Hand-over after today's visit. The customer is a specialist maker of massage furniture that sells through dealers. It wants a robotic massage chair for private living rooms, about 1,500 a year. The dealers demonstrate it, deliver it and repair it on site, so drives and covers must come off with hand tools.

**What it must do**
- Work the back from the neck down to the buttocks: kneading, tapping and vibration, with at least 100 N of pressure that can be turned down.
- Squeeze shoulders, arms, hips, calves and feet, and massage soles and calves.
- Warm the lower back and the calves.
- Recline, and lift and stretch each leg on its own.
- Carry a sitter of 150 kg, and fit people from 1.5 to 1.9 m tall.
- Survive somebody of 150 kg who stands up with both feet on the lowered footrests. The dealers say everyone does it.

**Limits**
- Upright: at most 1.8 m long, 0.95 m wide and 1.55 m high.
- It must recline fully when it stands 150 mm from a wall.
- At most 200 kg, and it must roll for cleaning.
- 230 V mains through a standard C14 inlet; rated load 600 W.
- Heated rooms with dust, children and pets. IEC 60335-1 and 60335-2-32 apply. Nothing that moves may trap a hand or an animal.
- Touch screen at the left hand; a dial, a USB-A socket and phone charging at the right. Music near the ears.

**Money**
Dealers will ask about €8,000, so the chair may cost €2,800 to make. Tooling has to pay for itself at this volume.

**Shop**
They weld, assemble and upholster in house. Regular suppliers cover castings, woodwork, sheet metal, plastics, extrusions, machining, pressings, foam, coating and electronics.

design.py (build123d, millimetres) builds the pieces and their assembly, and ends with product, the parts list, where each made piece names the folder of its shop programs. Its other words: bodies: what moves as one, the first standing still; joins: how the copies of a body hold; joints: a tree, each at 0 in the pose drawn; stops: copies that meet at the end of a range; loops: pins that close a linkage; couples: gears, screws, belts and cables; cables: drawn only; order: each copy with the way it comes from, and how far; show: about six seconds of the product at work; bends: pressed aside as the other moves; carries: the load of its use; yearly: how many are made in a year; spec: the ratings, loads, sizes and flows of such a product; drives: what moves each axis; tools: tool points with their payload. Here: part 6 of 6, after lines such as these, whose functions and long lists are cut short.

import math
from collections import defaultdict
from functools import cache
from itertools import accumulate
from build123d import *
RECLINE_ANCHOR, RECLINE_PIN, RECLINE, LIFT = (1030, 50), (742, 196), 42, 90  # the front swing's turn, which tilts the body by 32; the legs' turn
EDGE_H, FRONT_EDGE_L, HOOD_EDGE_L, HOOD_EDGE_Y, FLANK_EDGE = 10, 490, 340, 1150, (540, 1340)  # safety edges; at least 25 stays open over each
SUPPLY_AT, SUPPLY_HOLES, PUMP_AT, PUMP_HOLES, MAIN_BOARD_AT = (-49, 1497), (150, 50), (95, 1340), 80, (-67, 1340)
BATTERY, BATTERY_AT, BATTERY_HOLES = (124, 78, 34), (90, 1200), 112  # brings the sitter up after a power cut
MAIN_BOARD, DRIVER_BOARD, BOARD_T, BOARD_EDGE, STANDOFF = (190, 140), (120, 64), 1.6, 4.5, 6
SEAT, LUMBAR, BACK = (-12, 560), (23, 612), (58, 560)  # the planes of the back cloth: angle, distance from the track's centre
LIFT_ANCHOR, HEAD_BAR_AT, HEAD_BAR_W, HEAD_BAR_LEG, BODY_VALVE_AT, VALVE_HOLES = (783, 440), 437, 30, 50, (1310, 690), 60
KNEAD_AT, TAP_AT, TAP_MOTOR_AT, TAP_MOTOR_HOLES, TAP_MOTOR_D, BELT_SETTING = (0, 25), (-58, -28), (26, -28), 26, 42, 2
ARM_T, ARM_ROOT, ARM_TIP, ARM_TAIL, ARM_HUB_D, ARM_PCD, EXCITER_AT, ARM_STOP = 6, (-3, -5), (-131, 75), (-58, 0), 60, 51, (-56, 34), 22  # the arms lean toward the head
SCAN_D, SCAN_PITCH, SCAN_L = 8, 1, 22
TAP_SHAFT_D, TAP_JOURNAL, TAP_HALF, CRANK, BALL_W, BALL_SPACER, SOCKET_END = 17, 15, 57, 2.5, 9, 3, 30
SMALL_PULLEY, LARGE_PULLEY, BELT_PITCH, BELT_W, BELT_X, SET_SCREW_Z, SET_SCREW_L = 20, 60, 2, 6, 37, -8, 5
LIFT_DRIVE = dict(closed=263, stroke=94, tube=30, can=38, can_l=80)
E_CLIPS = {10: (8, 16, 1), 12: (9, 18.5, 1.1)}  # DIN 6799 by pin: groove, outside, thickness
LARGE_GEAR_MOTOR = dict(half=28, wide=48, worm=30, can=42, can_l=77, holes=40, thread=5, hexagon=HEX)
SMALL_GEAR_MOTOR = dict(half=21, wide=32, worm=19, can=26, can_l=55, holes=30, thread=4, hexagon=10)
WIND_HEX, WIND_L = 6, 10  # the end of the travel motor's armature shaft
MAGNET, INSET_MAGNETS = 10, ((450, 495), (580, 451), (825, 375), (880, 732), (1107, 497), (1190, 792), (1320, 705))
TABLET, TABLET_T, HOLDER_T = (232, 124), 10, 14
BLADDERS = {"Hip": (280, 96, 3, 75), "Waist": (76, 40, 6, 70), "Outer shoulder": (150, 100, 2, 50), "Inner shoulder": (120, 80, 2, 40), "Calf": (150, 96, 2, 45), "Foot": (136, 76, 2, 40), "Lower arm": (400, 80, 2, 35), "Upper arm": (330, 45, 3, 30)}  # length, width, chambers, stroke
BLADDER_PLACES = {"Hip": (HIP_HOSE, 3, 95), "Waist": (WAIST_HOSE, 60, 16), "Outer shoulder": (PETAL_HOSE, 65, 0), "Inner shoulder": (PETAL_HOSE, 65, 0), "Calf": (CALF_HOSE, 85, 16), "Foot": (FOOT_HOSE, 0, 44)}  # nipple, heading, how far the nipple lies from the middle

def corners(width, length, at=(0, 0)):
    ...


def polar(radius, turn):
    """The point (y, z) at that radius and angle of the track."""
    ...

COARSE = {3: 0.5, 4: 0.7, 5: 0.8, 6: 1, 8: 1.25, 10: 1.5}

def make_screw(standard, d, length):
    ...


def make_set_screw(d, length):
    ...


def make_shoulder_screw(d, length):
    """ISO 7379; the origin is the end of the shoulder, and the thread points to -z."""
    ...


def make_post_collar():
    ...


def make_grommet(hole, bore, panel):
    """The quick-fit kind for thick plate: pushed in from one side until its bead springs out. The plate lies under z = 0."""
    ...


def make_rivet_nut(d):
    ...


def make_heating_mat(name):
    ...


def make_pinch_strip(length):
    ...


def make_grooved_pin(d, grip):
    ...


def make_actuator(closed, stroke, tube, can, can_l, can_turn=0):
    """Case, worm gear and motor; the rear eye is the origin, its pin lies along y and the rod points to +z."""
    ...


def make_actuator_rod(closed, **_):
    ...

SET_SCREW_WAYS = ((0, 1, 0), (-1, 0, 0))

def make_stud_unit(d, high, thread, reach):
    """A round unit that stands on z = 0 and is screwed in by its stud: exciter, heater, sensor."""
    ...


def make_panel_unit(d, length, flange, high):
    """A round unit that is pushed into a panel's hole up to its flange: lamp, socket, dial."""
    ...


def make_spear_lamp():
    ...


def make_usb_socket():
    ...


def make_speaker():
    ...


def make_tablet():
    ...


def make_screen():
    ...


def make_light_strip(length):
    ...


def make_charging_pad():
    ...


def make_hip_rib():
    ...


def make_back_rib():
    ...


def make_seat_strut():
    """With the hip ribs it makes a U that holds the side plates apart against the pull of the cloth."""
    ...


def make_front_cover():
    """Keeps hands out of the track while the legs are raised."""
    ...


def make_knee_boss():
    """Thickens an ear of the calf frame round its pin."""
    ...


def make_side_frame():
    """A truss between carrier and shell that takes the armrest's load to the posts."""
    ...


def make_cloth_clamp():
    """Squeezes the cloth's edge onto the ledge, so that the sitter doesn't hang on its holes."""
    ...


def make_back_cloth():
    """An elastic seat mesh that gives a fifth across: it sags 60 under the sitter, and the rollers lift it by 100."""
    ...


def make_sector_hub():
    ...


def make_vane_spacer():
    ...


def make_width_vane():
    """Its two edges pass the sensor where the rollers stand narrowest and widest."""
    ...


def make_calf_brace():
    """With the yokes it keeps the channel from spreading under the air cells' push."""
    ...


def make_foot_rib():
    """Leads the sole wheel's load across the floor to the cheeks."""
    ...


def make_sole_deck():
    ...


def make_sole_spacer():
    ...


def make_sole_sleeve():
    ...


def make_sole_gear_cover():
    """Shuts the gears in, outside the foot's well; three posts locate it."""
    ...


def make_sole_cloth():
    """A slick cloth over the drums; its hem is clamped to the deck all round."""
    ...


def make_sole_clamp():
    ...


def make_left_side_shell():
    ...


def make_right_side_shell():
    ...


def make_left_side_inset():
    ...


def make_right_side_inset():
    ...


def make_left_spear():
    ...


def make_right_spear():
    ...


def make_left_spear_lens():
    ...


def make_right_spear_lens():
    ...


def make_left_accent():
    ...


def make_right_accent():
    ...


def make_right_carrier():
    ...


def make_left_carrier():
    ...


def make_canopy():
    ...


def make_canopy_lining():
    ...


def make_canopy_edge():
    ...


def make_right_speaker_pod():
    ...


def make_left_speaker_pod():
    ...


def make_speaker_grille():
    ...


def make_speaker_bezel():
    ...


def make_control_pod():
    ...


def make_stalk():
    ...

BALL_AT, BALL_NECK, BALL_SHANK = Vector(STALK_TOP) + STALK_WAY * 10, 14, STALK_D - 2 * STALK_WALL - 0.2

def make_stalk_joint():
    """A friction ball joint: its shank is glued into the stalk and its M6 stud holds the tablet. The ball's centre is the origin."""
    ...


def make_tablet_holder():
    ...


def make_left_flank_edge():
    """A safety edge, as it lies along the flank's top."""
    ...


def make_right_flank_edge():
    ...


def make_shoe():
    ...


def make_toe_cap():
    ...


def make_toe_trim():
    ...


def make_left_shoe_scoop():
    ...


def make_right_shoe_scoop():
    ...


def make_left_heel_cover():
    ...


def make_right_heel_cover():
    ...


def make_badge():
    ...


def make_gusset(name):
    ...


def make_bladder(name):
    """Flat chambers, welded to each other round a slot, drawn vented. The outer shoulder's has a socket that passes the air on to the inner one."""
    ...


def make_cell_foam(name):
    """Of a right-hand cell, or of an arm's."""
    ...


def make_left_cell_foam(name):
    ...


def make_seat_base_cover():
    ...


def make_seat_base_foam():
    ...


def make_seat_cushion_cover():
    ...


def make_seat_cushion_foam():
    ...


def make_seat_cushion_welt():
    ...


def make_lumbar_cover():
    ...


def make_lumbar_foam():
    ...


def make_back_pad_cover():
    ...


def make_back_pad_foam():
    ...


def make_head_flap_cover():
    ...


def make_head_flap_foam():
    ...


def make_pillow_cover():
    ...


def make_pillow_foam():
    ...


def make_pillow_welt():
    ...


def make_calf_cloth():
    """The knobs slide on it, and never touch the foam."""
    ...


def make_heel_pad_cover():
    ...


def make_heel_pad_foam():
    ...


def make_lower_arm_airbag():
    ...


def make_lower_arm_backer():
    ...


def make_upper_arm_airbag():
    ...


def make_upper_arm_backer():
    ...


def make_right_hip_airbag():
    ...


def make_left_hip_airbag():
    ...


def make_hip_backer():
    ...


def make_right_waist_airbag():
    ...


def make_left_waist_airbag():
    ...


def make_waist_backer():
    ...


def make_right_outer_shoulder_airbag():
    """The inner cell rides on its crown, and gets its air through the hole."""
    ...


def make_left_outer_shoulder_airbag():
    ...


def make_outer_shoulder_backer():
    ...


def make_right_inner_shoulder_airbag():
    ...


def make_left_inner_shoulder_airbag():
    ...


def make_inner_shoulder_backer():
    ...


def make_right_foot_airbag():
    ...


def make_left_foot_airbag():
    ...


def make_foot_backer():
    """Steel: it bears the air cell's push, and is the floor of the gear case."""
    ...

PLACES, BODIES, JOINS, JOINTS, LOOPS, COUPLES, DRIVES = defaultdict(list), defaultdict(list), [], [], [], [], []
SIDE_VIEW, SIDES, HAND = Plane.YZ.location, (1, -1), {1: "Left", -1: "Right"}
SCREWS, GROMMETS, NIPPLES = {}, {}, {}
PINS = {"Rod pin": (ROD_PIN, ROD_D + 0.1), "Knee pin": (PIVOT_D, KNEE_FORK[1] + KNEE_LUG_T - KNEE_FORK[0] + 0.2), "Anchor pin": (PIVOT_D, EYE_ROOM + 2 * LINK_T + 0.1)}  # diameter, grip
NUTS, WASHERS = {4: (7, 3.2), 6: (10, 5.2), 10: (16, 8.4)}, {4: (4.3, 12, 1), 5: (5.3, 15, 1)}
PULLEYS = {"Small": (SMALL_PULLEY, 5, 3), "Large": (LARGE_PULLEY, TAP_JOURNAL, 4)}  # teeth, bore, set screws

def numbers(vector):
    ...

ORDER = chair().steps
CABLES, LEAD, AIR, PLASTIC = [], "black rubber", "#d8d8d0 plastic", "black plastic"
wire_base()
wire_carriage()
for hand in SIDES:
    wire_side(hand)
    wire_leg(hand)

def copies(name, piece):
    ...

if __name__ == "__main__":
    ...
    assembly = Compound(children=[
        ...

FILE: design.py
        *copies("Sole spacer", make_sole_spacer()),  # Sole spacer
        *copies("Sole cloth", make_sole_cloth()),  # Sole cloth
        *copies("Foot backer", make_foot_backer()),  # Foot backer
        *copies("Left foot airbag", make_left_foot_airbag()),  # Left foot airbag
        *copies("Right foot airbag", make_right_foot_airbag()),  # Right foot airbag
        *copies("Shoe", make_shoe()),  # Shoe
        *copies("Toe cap", make_toe_cap()),  # Toe cap
        *copies("Toe trim", make_toe_trim()),  # Toe trim
        *copies("Left shoe scoop", make_left_shoe_scoop()),  # Left shoe scoop
        *copies("Right shoe scoop", make_right_shoe_scoop()),  # Right shoe scoop
        *copies("Left heel cover", make_left_heel_cover()),  # Left heel cover
        *copies("Badge", make_badge()),  # Badge
        *copies("Right heel cover", make_right_heel_cover()),  # Right heel cover
        *copies("Knee pin", make_grooved_pin(*PINS["Knee pin"])),  # Knee pin
        *copies("Lift actuator", make_actuator(**LIFT_DRIVE)),  # Lift actuator
        *copies("Lift actuator rod", make_actuator_rod(**LIFT_DRIVE)),  # Lift actuator rod
        *copies("Back cloth", make_back_cloth()),  # Back cloth
        *copies("Cloth clamp", make_cloth_clamp()),  # Cloth clamp
        *copies("Tapping screw 4.2x9.5", make_screw("TAPPING", 4.2, 9.5)),  # Tapping screw 4.2x9.5
        *copies("Lumbar foam", make_lumbar_foam()),  # Lumbar foam
        *copies("Lumbar heating mat", make_heating_mat("Lumbar")),  # Lumbar heating mat
        *copies("Lumbar cover", make_lumbar_cover()),  # Lumbar cover
        *copies("Seat base foam", make_seat_base_foam()),  # Seat base foam
        *copies("Seat base cover", make_seat_base_cover()),  # Seat base cover
        *copies("Seat cushion welt", make_seat_cushion_welt()),  # Seat cushion welt
        *copies("Seat cushion foam", make_seat_cushion_foam()),  # Seat cushion foam
        *copies("Seat cushion cover", make_seat_cushion_cover()),  # Seat cushion cover
        *copies("Back pad foam", make_back_pad_foam()),  # Back pad foam
        *copies("Back pad cover", make_back_pad_cover()),  # Back pad cover
        *copies("Head flap foam", make_head_flap_foam()),  # Head flap foam
        *copies("Head flap cover", make_head_flap_cover()),  # Head flap cover
        *copies("Pillow welt", make_pillow_welt()),  # Pillow welt
        *copies("Pillow foam", make_pillow_foam()),  # Pillow foam
        *copies("Pillow cover", make_pillow_cover()),  # Pillow cover
        *copies("Left speaker pod", make_left_speaker_pod()),  # Left speaker pod
        *copies("Speaker", make_speaker()),  # Speaker
        *copies("Speaker grille", make_speaker_grille()),  # Speaker grille
        *copies("Head light", make_light_strip(50)),  # Head light
        *copies("Right speaker pod", make_right_speaker_pod()),  # Right speaker pod
        *copies("Canopy", make_canopy()),  # Canopy
        *copies("Canopy lining", make_canopy_lining()),  # Canopy lining
        *copies("Canopy edge", make_canopy_edge()),  # Canopy edge
        *copies("Tapping screw 4.2x19", make_screw("TAPPING", 4.2, 19)),  # Tapping screw 4.2x19
        *copies("Left carrier", make_left_carrier()),  # Left carrier
        *copies("Hip backer", make_hip_backer()),  # Hip backer
        *copies("Left hip airbag", make_left_hip_airbag()),  # Left hip airbag
        *copies("Waist backer", make_waist_backer()),  # Waist backer
        *copies("Left waist airbag", make_left_waist_airbag()),  # Left waist airbag
        *copies("Lower arm backer", make_lower_arm_backer()),  # Lower arm backer
        *copies("Lower arm airbag", make_lower_arm_airbag()),  # Lower arm airbag
        *copies("Upper arm backer", make_upper_arm_backer()),  # Upper arm backer
        *copies("Upper arm airbag", make_upper_arm_airbag()),  # Upper arm airbag
        *copies("Side frame", make_side_frame()),  # Side frame
        *copies("Left side shell", make_left_side_shell()),  # Left side shell
        *copies("Spear lamp", make_spear_lamp()),  # Spear lamp
        *copies("Left accent", make_left_accent()),  # Left accent
        *copies("Button screw M8x20", make_screw("ISO7380", 8, 20)),  # Button screw M8x20
        *copies("Left side inset", make_left_side_inset()),  # Left side inset
        *copies("Left spear", make_left_spear()),  # Left spear
        *copies("Left spear lens", make_left_spear_lens()),  # Left spear lens
        *copies("Outer shoulder backer", make_outer_shoulder_backer()),  # Outer shoulder backer
        *copies("Left outer shoulder airbag", make_left_outer_shoulder_airbag()),  # Left outer shoulder airbag
        *copies("Inner shoulder backer", make_inner_shoulder_backer()),  # Inner shoulder backer
        *copies("Left inner shoulder airbag", make_left_inner_shoulder_airbag()),  # Left inner shoulder airbag
        *copies("Right carrier", make_right_carrier()),  # Right carrier
        *copies("Right hip airbag", make_right_hip_airbag()),  # Right hip airbag
        *copies("Right waist airbag", make_right_waist_airbag()),  # Right waist airbag
        *copies("Control pod", make_control_pod()),  # Control pod
        *copies("Control dial", make_panel_unit(15.6, 12, 30, 12)),  # Control dial
        *copies("USB socket", make_usb_socket()),  # USB socket
        *copies("Charging pad", make_charging_pad()),  # Charging pad
        *copies("Right side shell", make_right_side_shell()),  # Right side shell
        *copies("Right accent", make_right_accent()),  # Right accent
        *copies("Right side inset", make_right_side_inset()),  # Right side inset
        *copies("Right spear", make_right_spear()),  # Right spear
        *copies("Right spear lens", make_right_spear_lens()),  # Right spear lens
        *copies("Right outer shoulder airbag", make_right_outer_shoulder_airbag()),  # Right outer shoulder airbag
        *copies("Right inner shoulder airbag", make_right_inner_shoulder_airbag()),  # Right inner shoulder airbag
        *copies("Stalk", make_stalk()),  # Stalk
        *copies("Stalk ball joint", make_stalk_joint()),  # Stalk ball joint
        *copies("Tablet holder", make_tablet_holder()),  # Tablet holder
        *copies("Tablet", make_tablet()),  # Tablet
        *copies("Tablet screen", make_screen()),  # Tablet screen
        *copies("Set screw M6", make_set_screw(6, 6)),  # Set screw M6
        *copies("Knee boss", make_knee_boss()),  # Knee boss
        *copies("Calf brace", make_calf_brace()),  # Calf brace
        *copies("Sole deck", make_sole_deck()),  # Sole deck
        *copies("Foot rib", make_foot_rib()),  # Foot rib
        *copies("Sole sleeve", make_sole_sleeve()),  # Sole sleeve
        *copies("Sole gear cover", make_sole_gear_cover()),  # Sole gear cover
        *copies("Sole clamp", make_sole_clamp()),  # Sole clamp
        *copies("Calf cloth", make_calf_cloth()),  # Calf cloth
        *copies("Heel pad foam", make_heel_pad_foam()),  # Heel pad foam
        *copies("Heel pad cover", make_heel_pad_cover()),  # Heel pad cover
        *copies("Hip gusset", make_gusset("Hip")),  # Hip gusset
        *copies("Hip bladder", make_bladder("Hip")),  # Hip bladder
        *copies("Right hip foam", make_cell_foam("Hip")),  # Right hip foam
        *copies("Left hip foam", make_left_cell_foam("Hip")),  # Left hip foam
        *copies("Waist gusset", make_gusset("Waist")),  # Waist gusset
        *copies("Waist bladder", make_bladder("Waist")),  # Waist bladder
        *copies("Right waist foam", make_cell_foam("Waist")),  # Right waist foam
        *copies("Left waist foam", make_left_cell_foam("Waist")),  # Left waist foam
        *copies("Outer shoulder gusset", make_gusset("Outer shoulder")),  # Outer shoulder gusset
        *copies("Outer shoulder bladder", make_bladder("Outer shoulder")),  # Outer shoulder bladder
        *copies("Right outer shoulder foam", make_cell_foam("Outer shoulder")),  # Right outer shoulder foam
        *copies("Left outer shoulder foam", make_left_cell_foam("Outer shoulder")),  # Left outer shoulder foam
        *copies("Inner shoulder gusset", make_gusset("Inner shoulder")),  # Inner shoulder gusset
        *copies("Inner shoulder bladder", make_bladder("Inner shoulder")),  # Inner shoulder bladder
        *copies("Right inner shoulder foam", make_cell_foam("Inner shoulder")),  # Right inner shoulder foam
        *copies("Left inner shoulder foam", make_left_cell_foam("Inner shoulder")),  # Left inner shoulder foam
        *copies("Calf gusset", make_gusset("Calf")),  # Calf gusset
        *copies("Calf bladder", make_bladder("Calf")),  # Calf bladder
        *copies("Right calf foam", make_cell_foam("Calf")),  # Right calf foam
        *copies("Left calf foam", make_left_cell_foam("Calf")),  # Left calf foam
        *copies("Foot gusset", make_gusset("Foot")),  # Foot gusset
        *copies("Foot bladder", make_bladder("Foot")),  # Foot bladder
        *copies("Right foot foam", make_cell_foam("Foot")),  # Right foot foam
        *copies("Left foot foam", make_left_cell_foam("Foot")),  # Left foot foam
        *copies("Lower arm gusset", make_gusset("Lower arm")),  # Lower arm gusset
        *copies("Lower arm bladder", make_bladder("Lower arm")),  # Lower arm bladder
        *copies("Lower arm foam", make_cell_foam("Lower arm")),  # Lower arm foam
        *copies("Upper arm gusset", make_gusset("Upper arm")),  # Upper arm gusset
        *copies("Upper arm bladder", make_bladder("Upper arm")),  # Upper arm bladder
        *copies("Upper arm foam", make_cell_foam("Upper arm")),  # Upper arm foam
        *copies("Grommet 10x7", make_grommet(*GROMMETS["Grommet 10x7"])),  # Grommet 10x7
        *copies("Grommet 10x5", make_grommet(*GROMMETS["Grommet 10x5"])),  # Grommet 10x5
        *copies("Hip rib", make_hip_rib()),  # Hip rib
        *copies("Back rib", make_back_rib()),  # Back rib
        *copies("Seat strut", make_seat_strut()),  # Seat strut
        *copies("Front cover", make_front_cover()),  # Front cover
        *copies("Post collar", make_post_collar()),  # Post collar
        *copies("Sector hub", make_sector_hub()),  # Sector hub
        *copies("Vane spacer", make_vane_spacer()),  # Vane spacer
        *copies("Width vane", make_width_vane()),  # Width vane
        *copies("Left flank edge", make_left_flank_edge()),  # Left flank edge
        *copies("Right flank edge", make_right_flank_edge()),  # Right flank edge
        *copies("Stop screw", make_shoulder_screw(8, 8)),  # Stop screw
        *copies("Link screw", make_shoulder_screw(12, 12)),  # Link screw
        *copies("Proximity sensor", make_stud_unit(12, 6, 4, 4)),  # Proximity sensor
        *copies("Foot rivet nut", make_rivet_nut(10)),  # Foot rivet nut
        *copies("Hood edge", make_pinch_strip(HOOD_EDGE_L)),  # Hood edge
        *copies("Front edge", make_pinch_strip(FRONT_EDGE_L)),  # Front edge
        *copies("Speaker bezel", make_speaker_bezel()),  # Speaker bezel
    ])


def made(material, finish, *names, **more):
    return {name: {"folder": name.lower().replace(" ", "_"), "material": material, "finish": finish, **more} for name in names}


def pair(*names):
    return [f"{hand} {name}" for name in names for hand in HAND.values()]


def bought(name, material, finish, grams, *threads):
    return {"bought": name, "material": material, "finish": finish, "grams": grams, **({"threads": list(threads)} if threads else {})}


def thread(d, start, end, at=(0, 0), male=False):
    return {"male": male, "d": d, "pitch": COARSE[d], "from": [*at, start], "to": [*at, end]}


def motor_pads(motor):
    return [thread(motor["thread"], s * motor["wide"] / 2, s * (motor["wide"] / 2 - 10), at) for at in corners(motor["holes"], motor["holes"]) for s in SIDES]


def set_screw_holes(bore, d):
    return [{**thread(d, 0, 0), "from": [(bore / 2 + SET_SCREW_L + 0.5) * u, (bore / 2 + SET_SCREW_L + 0.5) * v, SET_SCREW_Z], "to": [bore / 2 * u, bore / 2 * v, SET_SCREW_Z]} for u, v, _ in SET_SCREW_WAYS]


def working(turns, travel, depth):
    """The rockers level on the sitter's back."""
    return {"travel": travel, "depth": depth, "left rocker": depth, "right rocker": depth, "knead": 360 * turns, "tap": 1080 * turns, **{f"{side} {part}": 360 * turns for side in ("left", "right") for part in ("calf head", "foot roller 1")}}


def lying(recline, lifts, stretches):
    return {"recline": recline, **{f"{side} {part}": value for part, values in (("lift", lifts), ("stretch", stretches)) for side, value in zip(("left", "right"), values)}}


STEEL, STRONG, BRIGHT = "mild steel S235", "structural steel S355", "zinc steel"
IVORY, PALE, GREY, COPPER, BRONZE = "#ebe9e2", "#d6d2cb", "#b3aeab", "#c8977a", "#8f7a63"
RECLINE_UNIT, LIFT_UNIT = "linear actuator 24 V 3 A, 6000 N push and pull, closed 323, stroke 135, 4 to 7 mm/s, self-locking, Hall counter and end switches", "linear actuator 24 V 3 A, 4000 N, closed 263, stroke 94, 5 to 9 mm/s, self-locking, Hall counter and end switches"
STRETCH_UNIT = "linear actuator 24 V 1.5 A, 750 N, stroke 150, 15 mm/s, self-locking, Hall counter and end switches"

LARGE_UNIT, SMALL_UNIT = "worm gear motor 24 V 2.5 A, 70:1, 7 N m at 28 rpm, self-locking, hollow hexagon 12, Hall counter", "worm gear motor 24 V 0.9 A, 90:1, 2 N m at 30 rpm, hollow hexagon 10"
TRAVEL_UNIT = f"{LARGE_UNIT}, armature shaft ends in a hexagon {WIND_HEX}"
DEPTH_UNIT = "worm gear motor 24 V 2.5 A, 120:1, 10 N m at 14 rpm, self-locking, hollow hexagon 12, Hall counter and end switches"
TAP_UNIT, MALE_END, FEMALE_END = "DC motor 24 V 2.2 A, 0.18 N m at 1800 rpm, 42 x 66", "rod end M6 male, maintenance-free", "rod end M6 female, maintenance-free"
LINED = "mild steel strip with sintered bronze and PTFE lining"
TABLET_UNIT = "touch tablet 7 inch, 5 V 4 W, with stop key, microphone and Bluetooth"

PIECES = {
    **made(STEEL, "black paint", "Base rail", "Base cross tube", "Outrigger", "Outrigger tab", "Pivot lug", "Anchor lug", "Base pan", "Inlet plate", "Front swing tube", "Rear swing tube", "Recline lever", "Front link", "Rear link"),
    **made(STEEL, "black paint", "Side plate", "Knee tube", "Belly tube", "Seat strut", "Hip rib", "Back rib", "Back strap", "Knee lug", "Pivot boss", "Side post", "Seat ledge", "Canopy mount", "Speaker ear", "Head bar", "Side frame", "Stalk socket", "Cloth clamp"),
    **made(STRONG, "black paint", "Stalk"),
    **made(STEEL, "#b3aeab paint", "Calf frame", "Calf yoke", "Calf brace", "Knee boss", "Stretch tab", "Lift lever", "Foot web", "Foot shelf", "Foot cheek", "Foot floor", "Foot rib", "Sole deck", "Pod post"),
    **made(STRONG, "#b3aeab paint", "Calf liner", "Foot backer"),
    **made(STEEL, BRIGHT, "Carriage chassis", "Massage arm", "Rocker", "Short spacer", "Long spacer", "Sector hub", "Kneading spacer", "Vane spacer", "Width vane", "Pinion spacer", "Sole spacer"),
    **made(STRONG, BRIGHT, "Guide tube", "Motor cheek", "Cradle cheek", "Depth sector", "Depth pinion"),
    **made("alloy steel 42CrMo4", "blackened steel", "Carriage axle", "Kneading shaft"),
    **made("free-cutting steel 11SMnPb30", "blackened steel", "Depth spindle", "Tapping shaft", "Eccentric", "Tie rod", "Sole shaft", "Calf spindle"),
    **made("aluminium 6061-T6", "aluminium", "Arm hub"),
    **made("PA6-GF30", "#e4dfcf plastic", "Track rail"),
    **made("sintered steel", "steel", "Travel pinion"),
    **made("acetal (POM)", "white plastic", "Axle sleeve", "Guide wheel", "Sole gear", "Sole sleeve", "Sole roller", "Calf head"),
    **made("TPU", "#3f74b5 plastic", "Massage roller"),
    **made("ABS", IVORY + " paint", *pair("side shell", "skirt", "calf wall"), "Canopy", "Shoe", "Toe cap", "Tablet holder"),
    **made("ABS", "#e0ddd6 paint", *pair("carrier"), "Control pod"),
    **made("ABS", PALE + " plastic", *pair("heel cover"), "Back cover", "Front cover", "Hip backer", "Waist backer", "Outer shoulder backer", "Inner shoulder backer", "Lower arm backer", "Upper arm backer"),
    **made("ABS", GREY + " plastic", "Calf housing", "Sole gear cover", "Sole clamp"),
    **made("ABS", "#b5b2b2 paint", *pair("side inset")),
    **made("ABS", COPPER + " paint", *pair("spear", "accent"), "Speaker bezel"),
    **made("ABS", BRONZE + " paint", *pair("speaker pod", "shoe scoop"), "Toe trim"),
    **made("ABS", "#a08a80 plastic", "Speaker grille"),
    **made("ABS", "#4a3f3b plastic", "Badge"),
    **made("ABS", "#26262a plastic", *pair("base flank"), "Base hood"),
    **made("PC", "#ffe2b8 plastic", *pair("spear lens")),
    **made("foam", "#bdb9b6 plastic", "Canopy lining"),
    **made("foam", "#dcd9d4 plastic", "Canopy edge"),
    **made("foam", "#e8dfb8 plastic", "Seat base foam", "Seat cushion foam", "Lumbar foam", "Back pad foam", "Head flap foam", "Pillow foam", "Calf pad foam", "Knee pad foam", "Heel pad foam", "Lower arm foam", "Upper arm foam", *pair(*(f"{name.lower()} foam" for name in BLADDER_PLACES))),
    **made("leather", PALE + " plastic", "Seat base cover", "Seat cushion cover", "Seat cushion welt", "Lumbar cover", "Back pad cover", "Head flap cover", "Pillow cover", "Pillow welt", "Knee pad cover", "Seat apron", "Lower arm airbag", "Upper arm airbag", *pair("waist airbag")),
    **made("leather", GREY + " plastic", *pair("hip airbag", "outer shoulder airbag", "inner shoulder airbag", "calf airbag", "foot airbag"), "Calf pad cover", "Heel pad cover"),
    **made("fabric", GREY + " plastic", "Back cloth", "Sole cloth", "Calf cloth"),
    **made("fabric", PALE + " plastic", *(f"{name} gusset" for name in BLADDERS)),
    **made("FR4", "green plastic", "Main board", "Driver board"),
    **made(STEEL, BRIGHT, "Arm boss"),
    **{name: {"bought": f"{standard} {'M' * (standard != 'TAPPING')}{d}x{length}" + " with locking patch" * (standard == "ISO7380")} for name, (standard, d, length) in SCREWS.items()},
    **{f"Set screw M{d}": {"bought": f"ISO4026 M{d}x{length} with locking patch"} for d, length in ((3, SET_SCREW_L), (4, SET_SCREW_L), (6, 6))},
    **{f"Nut M{d}": {"bought": f"ISO4032 M{d}"} for d in NUTS},
    **{f"Large washer M{d}": bought(f"large or penny washer ISO7093 M{d}, {outside} x {t}, zinc steel", "mild steel", BRIGHT, round(0.0054 * outside ** 2, 1)) for d, (_, outside, t) in WASHERS.items()},
    **{name: bought(f"quick-fit EPDM grommet with a tapered bead, hole {hole}, bore {bore}, for plate {panel} thick", "rubber", "black rubber", hole / 10) for name, (hole, bore, panel) in GROMMETS.items()},
    **{f"Arm bearing {ring} ring": {"bought": "BEARING 6004"} for ring in ("inner", "outer")},
    **{f"{use} bearing {ring} ring": bought("flanged ball bearing F6802, 15 x 24 x 5, flange 26", "steel", "steel", grams) for use in ("Tapping", "Sole") for ring, grams in (("inner", 3), ("outer", 5))},
    **{f"E-clip for {d}": {"bought": f"DIN6799 {groove}"} for d, (groove, _, _) in E_CLIPS.items()},
    **{name: bought(f"headed pin {d} x {grip:.0f} with a groove for an E-clip", "steel", BRIGHT, round(0.0062 * d * d * (grip + 10))) for name, (d, grip) in PINS.items()},
    "Circlip": bought("shaft circlip DIN 471 20 x 1.2, groove 19 x 1.3", "spring steel", "blackened spring steel", 1.3),
    "Magnet": {"bought": f"MAGNET {MAGNET}x{MAGNET}"},
    "Rivet nut": bought("knurled blind rivet nut M4, head 9, for walls to 3", "steel", BRIGHT, 1.4, thread(4, -5, -10)),
    "Foot rivet nut": bought("knurled blind rivet nut M10, head 17, for walls to 3.5", "steel", BRIGHT, 10, thread(10, -10.5, -21)),
    "Cable tie": bought("black nylon cable tie, 4.8 wide, 220 N", "PA6", PLASTIC, 1.5),
    "Loom clip": bought("twist-lock cable clip on a post, for a bundle of 22, 50 high, screw 4.2", "PA6", "white plastic", 5),
    **{f"{name} bladder": bought(f"welded massage air bag, TPU-coated nylon, {length} x {width}, {chambers} chambers, stroke {stroke}, 0.8 bar, barb 4", "TPU", PLASTIC, round(length * width * chambers / 1800)) for name, (length, width, chambers, stroke) in BLADDERS.items()},
    "Pivot screw": bought("shoulder screw 12 x 10, M10, ISO 7379, 12.9, with locking patch", "steel", "blackened steel", 35, thread(10, 0, -16, male=True)),
    "Link screw": bought("shoulder screw 12 x 12, M10, ISO 7379, 12.9, with locking patch", "steel", "blackened steel", 37, thread(10, 0, -16, male=True)),
    "Post collar": bought("flanged compression limiter for M8, 12 x 3.2, flange 20 x 1.5", "steel", BRIGHT, 4.5),
    **{name: bought("shoulder screw 12 x 20, M10, ISO 7379, 12.9, with locking patch", "steel", "blackened steel", 44, thread(10, 0, -16, male=True)) for name in ("Wheel axle", "Rocker pivot")},
    "Stop screw": bought("shoulder screw 8 x 8, M6, ISO 7379, 12.9, with locking patch", "steel", "blackened steel", 11, thread(6, 0, -11, male=True)),
    "Roller axle": bought("shoulder screw 8 x 25, M6, ISO 7379, 12.9, with locking patch", "steel", "blackened steel", 18, thread(6, 0, -11, male=True)),
    "Link bush": bought("flanged composite bush 12 x 14 x 9, flange 20", LINED, BRIGHT, 4),
    "Knee bush": bought("flanged composite bush 12 x 14 x 7, flange 20", LINED, BRIGHT, 3.4),
    "Guide bush": bought("flanged composite bush 20 x 23 x 11.5, flange 30", LINED, BRIGHT, 12),
    "Rocker bush": bought("flanged composite bush 8 x 10 x 7.5, flange 15", LINED, BRIGHT, 2.3),
    "Spring pin": bought("slotted spring pin ISO 8752 3 x 26, heavy duty", "spring steel", "blackened steel", 0.9),
    "Earth lock washer": bought("serrated lock washer DIN 6798 A 4.3", "spring steel", BRIGHT, 0.2),
    "Earth lug": bought("crimp ring terminal M4, 1.5 mm2, tinned", "copper", "steel", 0.8),
    "Ball spacer": bought("spacer sleeve 6.2 x 8.5 x 3", "steel", BRIGHT, 0.6),
    "Board standoff": bought("male-female hexagon standoff M3 x 6 + 6, brass", "brass", "brass", 1.4, thread(3, 0, -6, male=True), thread(3, STANDOFF, 1)),
    "Levelling foot": bought("levelling foot M10 x 40, base 40, rubber pad", "steel", PLASTIC, 50, thread(10, 12, 52, male=True)),
    "Wheel": bought("nylon wheel 48 x 18, plain bore 12", "PA6", PALE + " plastic", 32),
    **{f"{size} pulley": bought(f"timing pulley GT2, {teeth} teeth, bore {bore}, two set screws M{screw}", "aluminium", "aluminium", teeth / 2, *set_screw_holes(bore, screw)) for size, (teeth, bore, screw) in PULLEYS.items()},
    "Tapping belt": bought("timing belt GT2, 6 wide, 250 long", "rubber", "black rubber", 3),
    "Male rod end": bought(MALE_END, "steel", BRIGHT, 15, thread(6, -14, -36, male=True)),
    "Male rod end ball": bought(MALE_END, "steel", "steel", 5),
    "Female rod end": bought(FEMALE_END, "steel", BRIGHT, 20, thread(6, -SOCKET_END, -17)),
    "Female rod end ball": bought(FEMALE_END, "steel", "steel", 5),
    "Recline actuator": bought(RECLINE_UNIT, "aluminium", PLASTIC, 1900),
    "Recline actuator rod": bought(RECLINE_UNIT, "steel", "steel", 400),
    "Lift actuator": bought(LIFT_UNIT, "aluminium", PLASTIC, 1300),
    "Lift actuator rod": bought(LIFT_UNIT, "steel", "steel", 300),
    "Stretch actuator": bought(STRETCH_UNIT, "aluminium", PLASTIC, 700),
    "Stretch actuator rod": bought(STRETCH_UNIT, "aluminium", "aluminium", 150),
    "Large gear motor": bought(LARGE_UNIT, "aluminium", "dark grey paint", 900, *motor_pads(LARGE_GEAR_MOTOR)),
    "Large gear motor output": bought(LARGE_UNIT, "steel", "steel", 80),
    "Depth gear motor": bought(DEPTH_UNIT, "aluminium", "dark grey paint", 920, *motor_pads(LARGE_GEAR_MOTOR)),
    "Depth gear motor output": bought(DEPTH_UNIT, "steel", "steel", 80),
    "Travel gear motor": bought(TRAVEL_UNIT, "aluminium", "dark grey paint", 900, *motor_pads(LARGE_GEAR_MOTOR)),
    "Travel gear motor output": bought(TRAVEL_UNIT, "steel", "steel", 80),
    "Small gear motor": bought(SMALL_UNIT, "aluminium", "dark grey paint", 340, *motor_pads(SMALL_GEAR_MOTOR)),
    "Small gear motor output": bought(SMALL_UNIT, "steel", "steel", 35),
    "Tapping motor": bought(TAP_UNIT, "steel", BRIGHT, 300, *(thread(4, 0, -7, (s * TAP_MOTOR_HOLES / 2, 0)) for s in SIDES)),
    "Tapping motor rotor": bought(TAP_UNIT, "steel", "steel", 90),
    "Exciter": bought("voice-coil exciter 4 ohm 10 W, 30 to 120 Hz, stud M5", "steel", PLASTIC, 70, thread(5, 0, -5, male=True)),
    "Roller heater": bought("PTC heater 24 V 8 W, 65 C, with thermal fuse, stud M4", "aluminium", "aluminium", 15, thread(4, 0, -5, male=True)),
    "Track sensor": bought("Hall sensor 5 V, stud M4", "PBT", PLASTIC, 4, thread(4, 0, -4, male=True)),
    "Limit magnet": bought("actuating magnet for Hall sensors, 10 x 22, stud M4", "PBT", PLASTIC, 6, thread(4, 0, -5, male=True)),
    "Proximity sensor": bought("inductive proximity sensor 5 V, range 2, 12 x 6, stud M4", "PBT", PLASTIC, 4, thread(4, 0, -4, male=True)),
    "Scan sensor": bought("inductive proximity sensor 5 V, range 2, flush, barrel M8 x 1, 22 long, with lock nut", "brass", "steel", 10, {**thread(SCAN_D, 0, -ARM_T, male=True), "pitch": SCAN_PITCH}),
    **{name: bought(f"safety contact strip 5 V, ended by 8k2, {length} long, self-adhesive", "rubber", "black rubber", round(0.11 * length)) for name, length in (("Pinch strip", 140), ("Front edge", FRONT_EDGE_L), ("Hood edge", HOOD_EDGE_L), *((name, FLANK_EDGE[1] - FLANK_EDGE[0]) for name in pair("flank edge")))},
    "Lumbar heating mat": bought("heating mat 24 V 20 W, 45 C, with thermostat and thermal fuse", "felt", PLASTIC, 25),
    "Calf pad heating mat": bought("heating mat 24 V 3 W, 45 C, with thermostat and thermal fuse", "felt", PLASTIC, 4),
    "Power supply": bought("enclosed power supply 110 to 240 V in, 24 V 600 W out, 25 A, with fan, overload protection and terminal cover, 225 x 124 x 41", "aluminium", "aluminium", 950, *(thread(4, 0, 6, at) for at in corners(*SUPPLY_HOLES))),
    "Air pump": bought("diaphragm air pump 24 V 25 W, 30 l/min, 0.4 bar, with relief valve", "steel", PLASTIC, 750, *(thread(4, 0, 7, (s * PUMP_HOLES / 2, 0)) for s in SIDES)),
    "Battery": bought("nickel-metal hydride battery 24 V 2 Ah, 20 cells, for 4 A, in a flame-retardant case with thermal fuse, 124 x 78 x 34", "ABS", PLASTIC, 620, *(thread(4, 0, 6, (s * BATTERY_HOLES / 2, 0)) for s in SIDES)),
    "Valve group": bought("air valve group, 4 solenoid valves 24 V 2 W, vented when off, brass inserts, cap for the spare inlet", "acetal (POM)", "white plastic", 140, *(thread(4, 0, 8, (s * VALVE_HOLES / 2, 0)) for s in SIDES)),
    "Mains inlet": bought("IEC C14 inlet 250 V 10 A with two-pole switch and fuse 5 x 20, T 6.3 A", "PA6", PLASTIC, 30),
    "Inlet boot": bought("insulating boot for a 47 x 27 power entry module, flame retardant", "rubber", "black rubber", 10),
    "Speaker": bought("loudspeaker 57 mm, 4 ohm 5 W", "steel", PLASTIC, 60),
    "Head light": bought("LED light bar 24 V 0.5 W, blue, 50 long", "PC", "#cfe0ff plastic", 3),
    "Floor light": bought("LED light bar 24 V 2 W, amber, 200 long", "PC", "#ffa020 plastic", 10),
    "Spear lamp": bought("LED panel lamp 24 V 0.5 W, amber, 8 mm", "PC", "#ffa020 plastic", 2),
    "Control dial": bought("rotary encoder 5 V with push switch and knob, 16 mm panel hole", "aluminium", "chrome", 18),
    "USB socket": bought("USB-A charging socket, 24 V in, 5 V 2.1 A out, 16 mm panel hole", "PC", PLASTIC, 8),
    "Charging pad": bought("wireless charging pad 24 V 10 W", "ABS", PALE + " plastic", 45),
    "Stalk ball joint": bought("friction ball joint for a 14 mm tube, stud M6", "aluminium", PLASTIC, 30, {"male": True, "d": 6, "pitch": 1, "from": [0, BALL_NECK + 4, 0], "to": [0, BALL_NECK + HOLDER_T + 6, 0]}),
    "Tablet": bought(TABLET_UNIT, "ABS", IVORY + " plastic", 300, thread(6, 0, -8)),
    "Tablet screen": bought(TABLET_UNIT, "glass", PLASTIC, 40),
}
MASSAGE_HEADS = BODIES["left rocker"] + BODIES["right rocker"] + [name for name in BODIES["left arm"] + BODIES["right arm"] if name.startswith(("Massage arm", "Arm boss", "Knee bush", "Stop screw", "Nut", "Scan sensor"))]

product = {
    "name": "Robotic massage chair",
    "yearly": 1500,
    "pieces": PIECES,
    "bodies": dict(BODIES),
    "joins": JOINS,
    "joints": JOINTS,
    "stops": [{"joint": "depth", "at": 0, "between": ["Motor cheek-1", "Carriage chassis-1"]}],
    "loops": LOOPS,
    "couples": COUPLES,
    "drives": DRIVES,
    "order": ORDER,
    "tools": [{"on": "Seat cushion cover-1", "at": [0, *polar(SEAT[1] - 60, 10)], "payload_kg": 150}, *({"on": f"Massage roller-{k}", "at": numbers(PLACES["Massage roller"][k - 1].position), "payload_kg": 6} for k in (1, 3)), *({"on": f"Sole cloth-{k}", "at": numbers(PLACES["Sole cloth"][k - 1].position), "payload_kg": 8} for k in (1, 2))],
    "bends": [["Back cloth-1", head] for head in MASSAGE_HEADS],  # the heads knead through the cloth
    "cables": CABLES,
    "show": [
        {"move": {**working(0, 0, 0), **lying(RECLINE - 1, (55, 0), (0, 0))}, "seconds": 1.2},
        {"light": True, "move": {**working(1, 0, 26), **lying(RECLINE - 1, (LIFT, 0), (150, 0))}, "seconds": 1.1},
        {"move": {**working(1.5, 27, 3), **lying(RECLINE - 1, (55, 0), (0, 0))}, "seconds": 0.8},
        {"move": {**working(2.5, -54, 2), **lying(RECLINE - 1, (55, LIFT), (0, 150))}, "seconds": 1.3},
        {"move": {**working(2.75, -54, 14), **lying(RECLINE - 1, (55, 40), (0, 0))}, "seconds": 0.6},
        {"move": {**working(3, -54, 0), **lying(RECLINE - 1, (55, 0), (0, 0))}, "seconds": 0.3},
        {"move": {**working(3, -54, 0), **lying(0, (0, 0), (0, 0))}, "seconds": 1.1},
    ],
    "carries": [{"on": ["Seat ledge-1", "Seat ledge-2"], "newtons": 1500}, {"on": ["Sole deck-1", "Sole deck-2"], "newtons": 1500}],  # the sitter, seated and standing up
    "spec": {"size": [1630, 840, 1380], "grams": 175000, "volts": 230, "watts": 600},
}
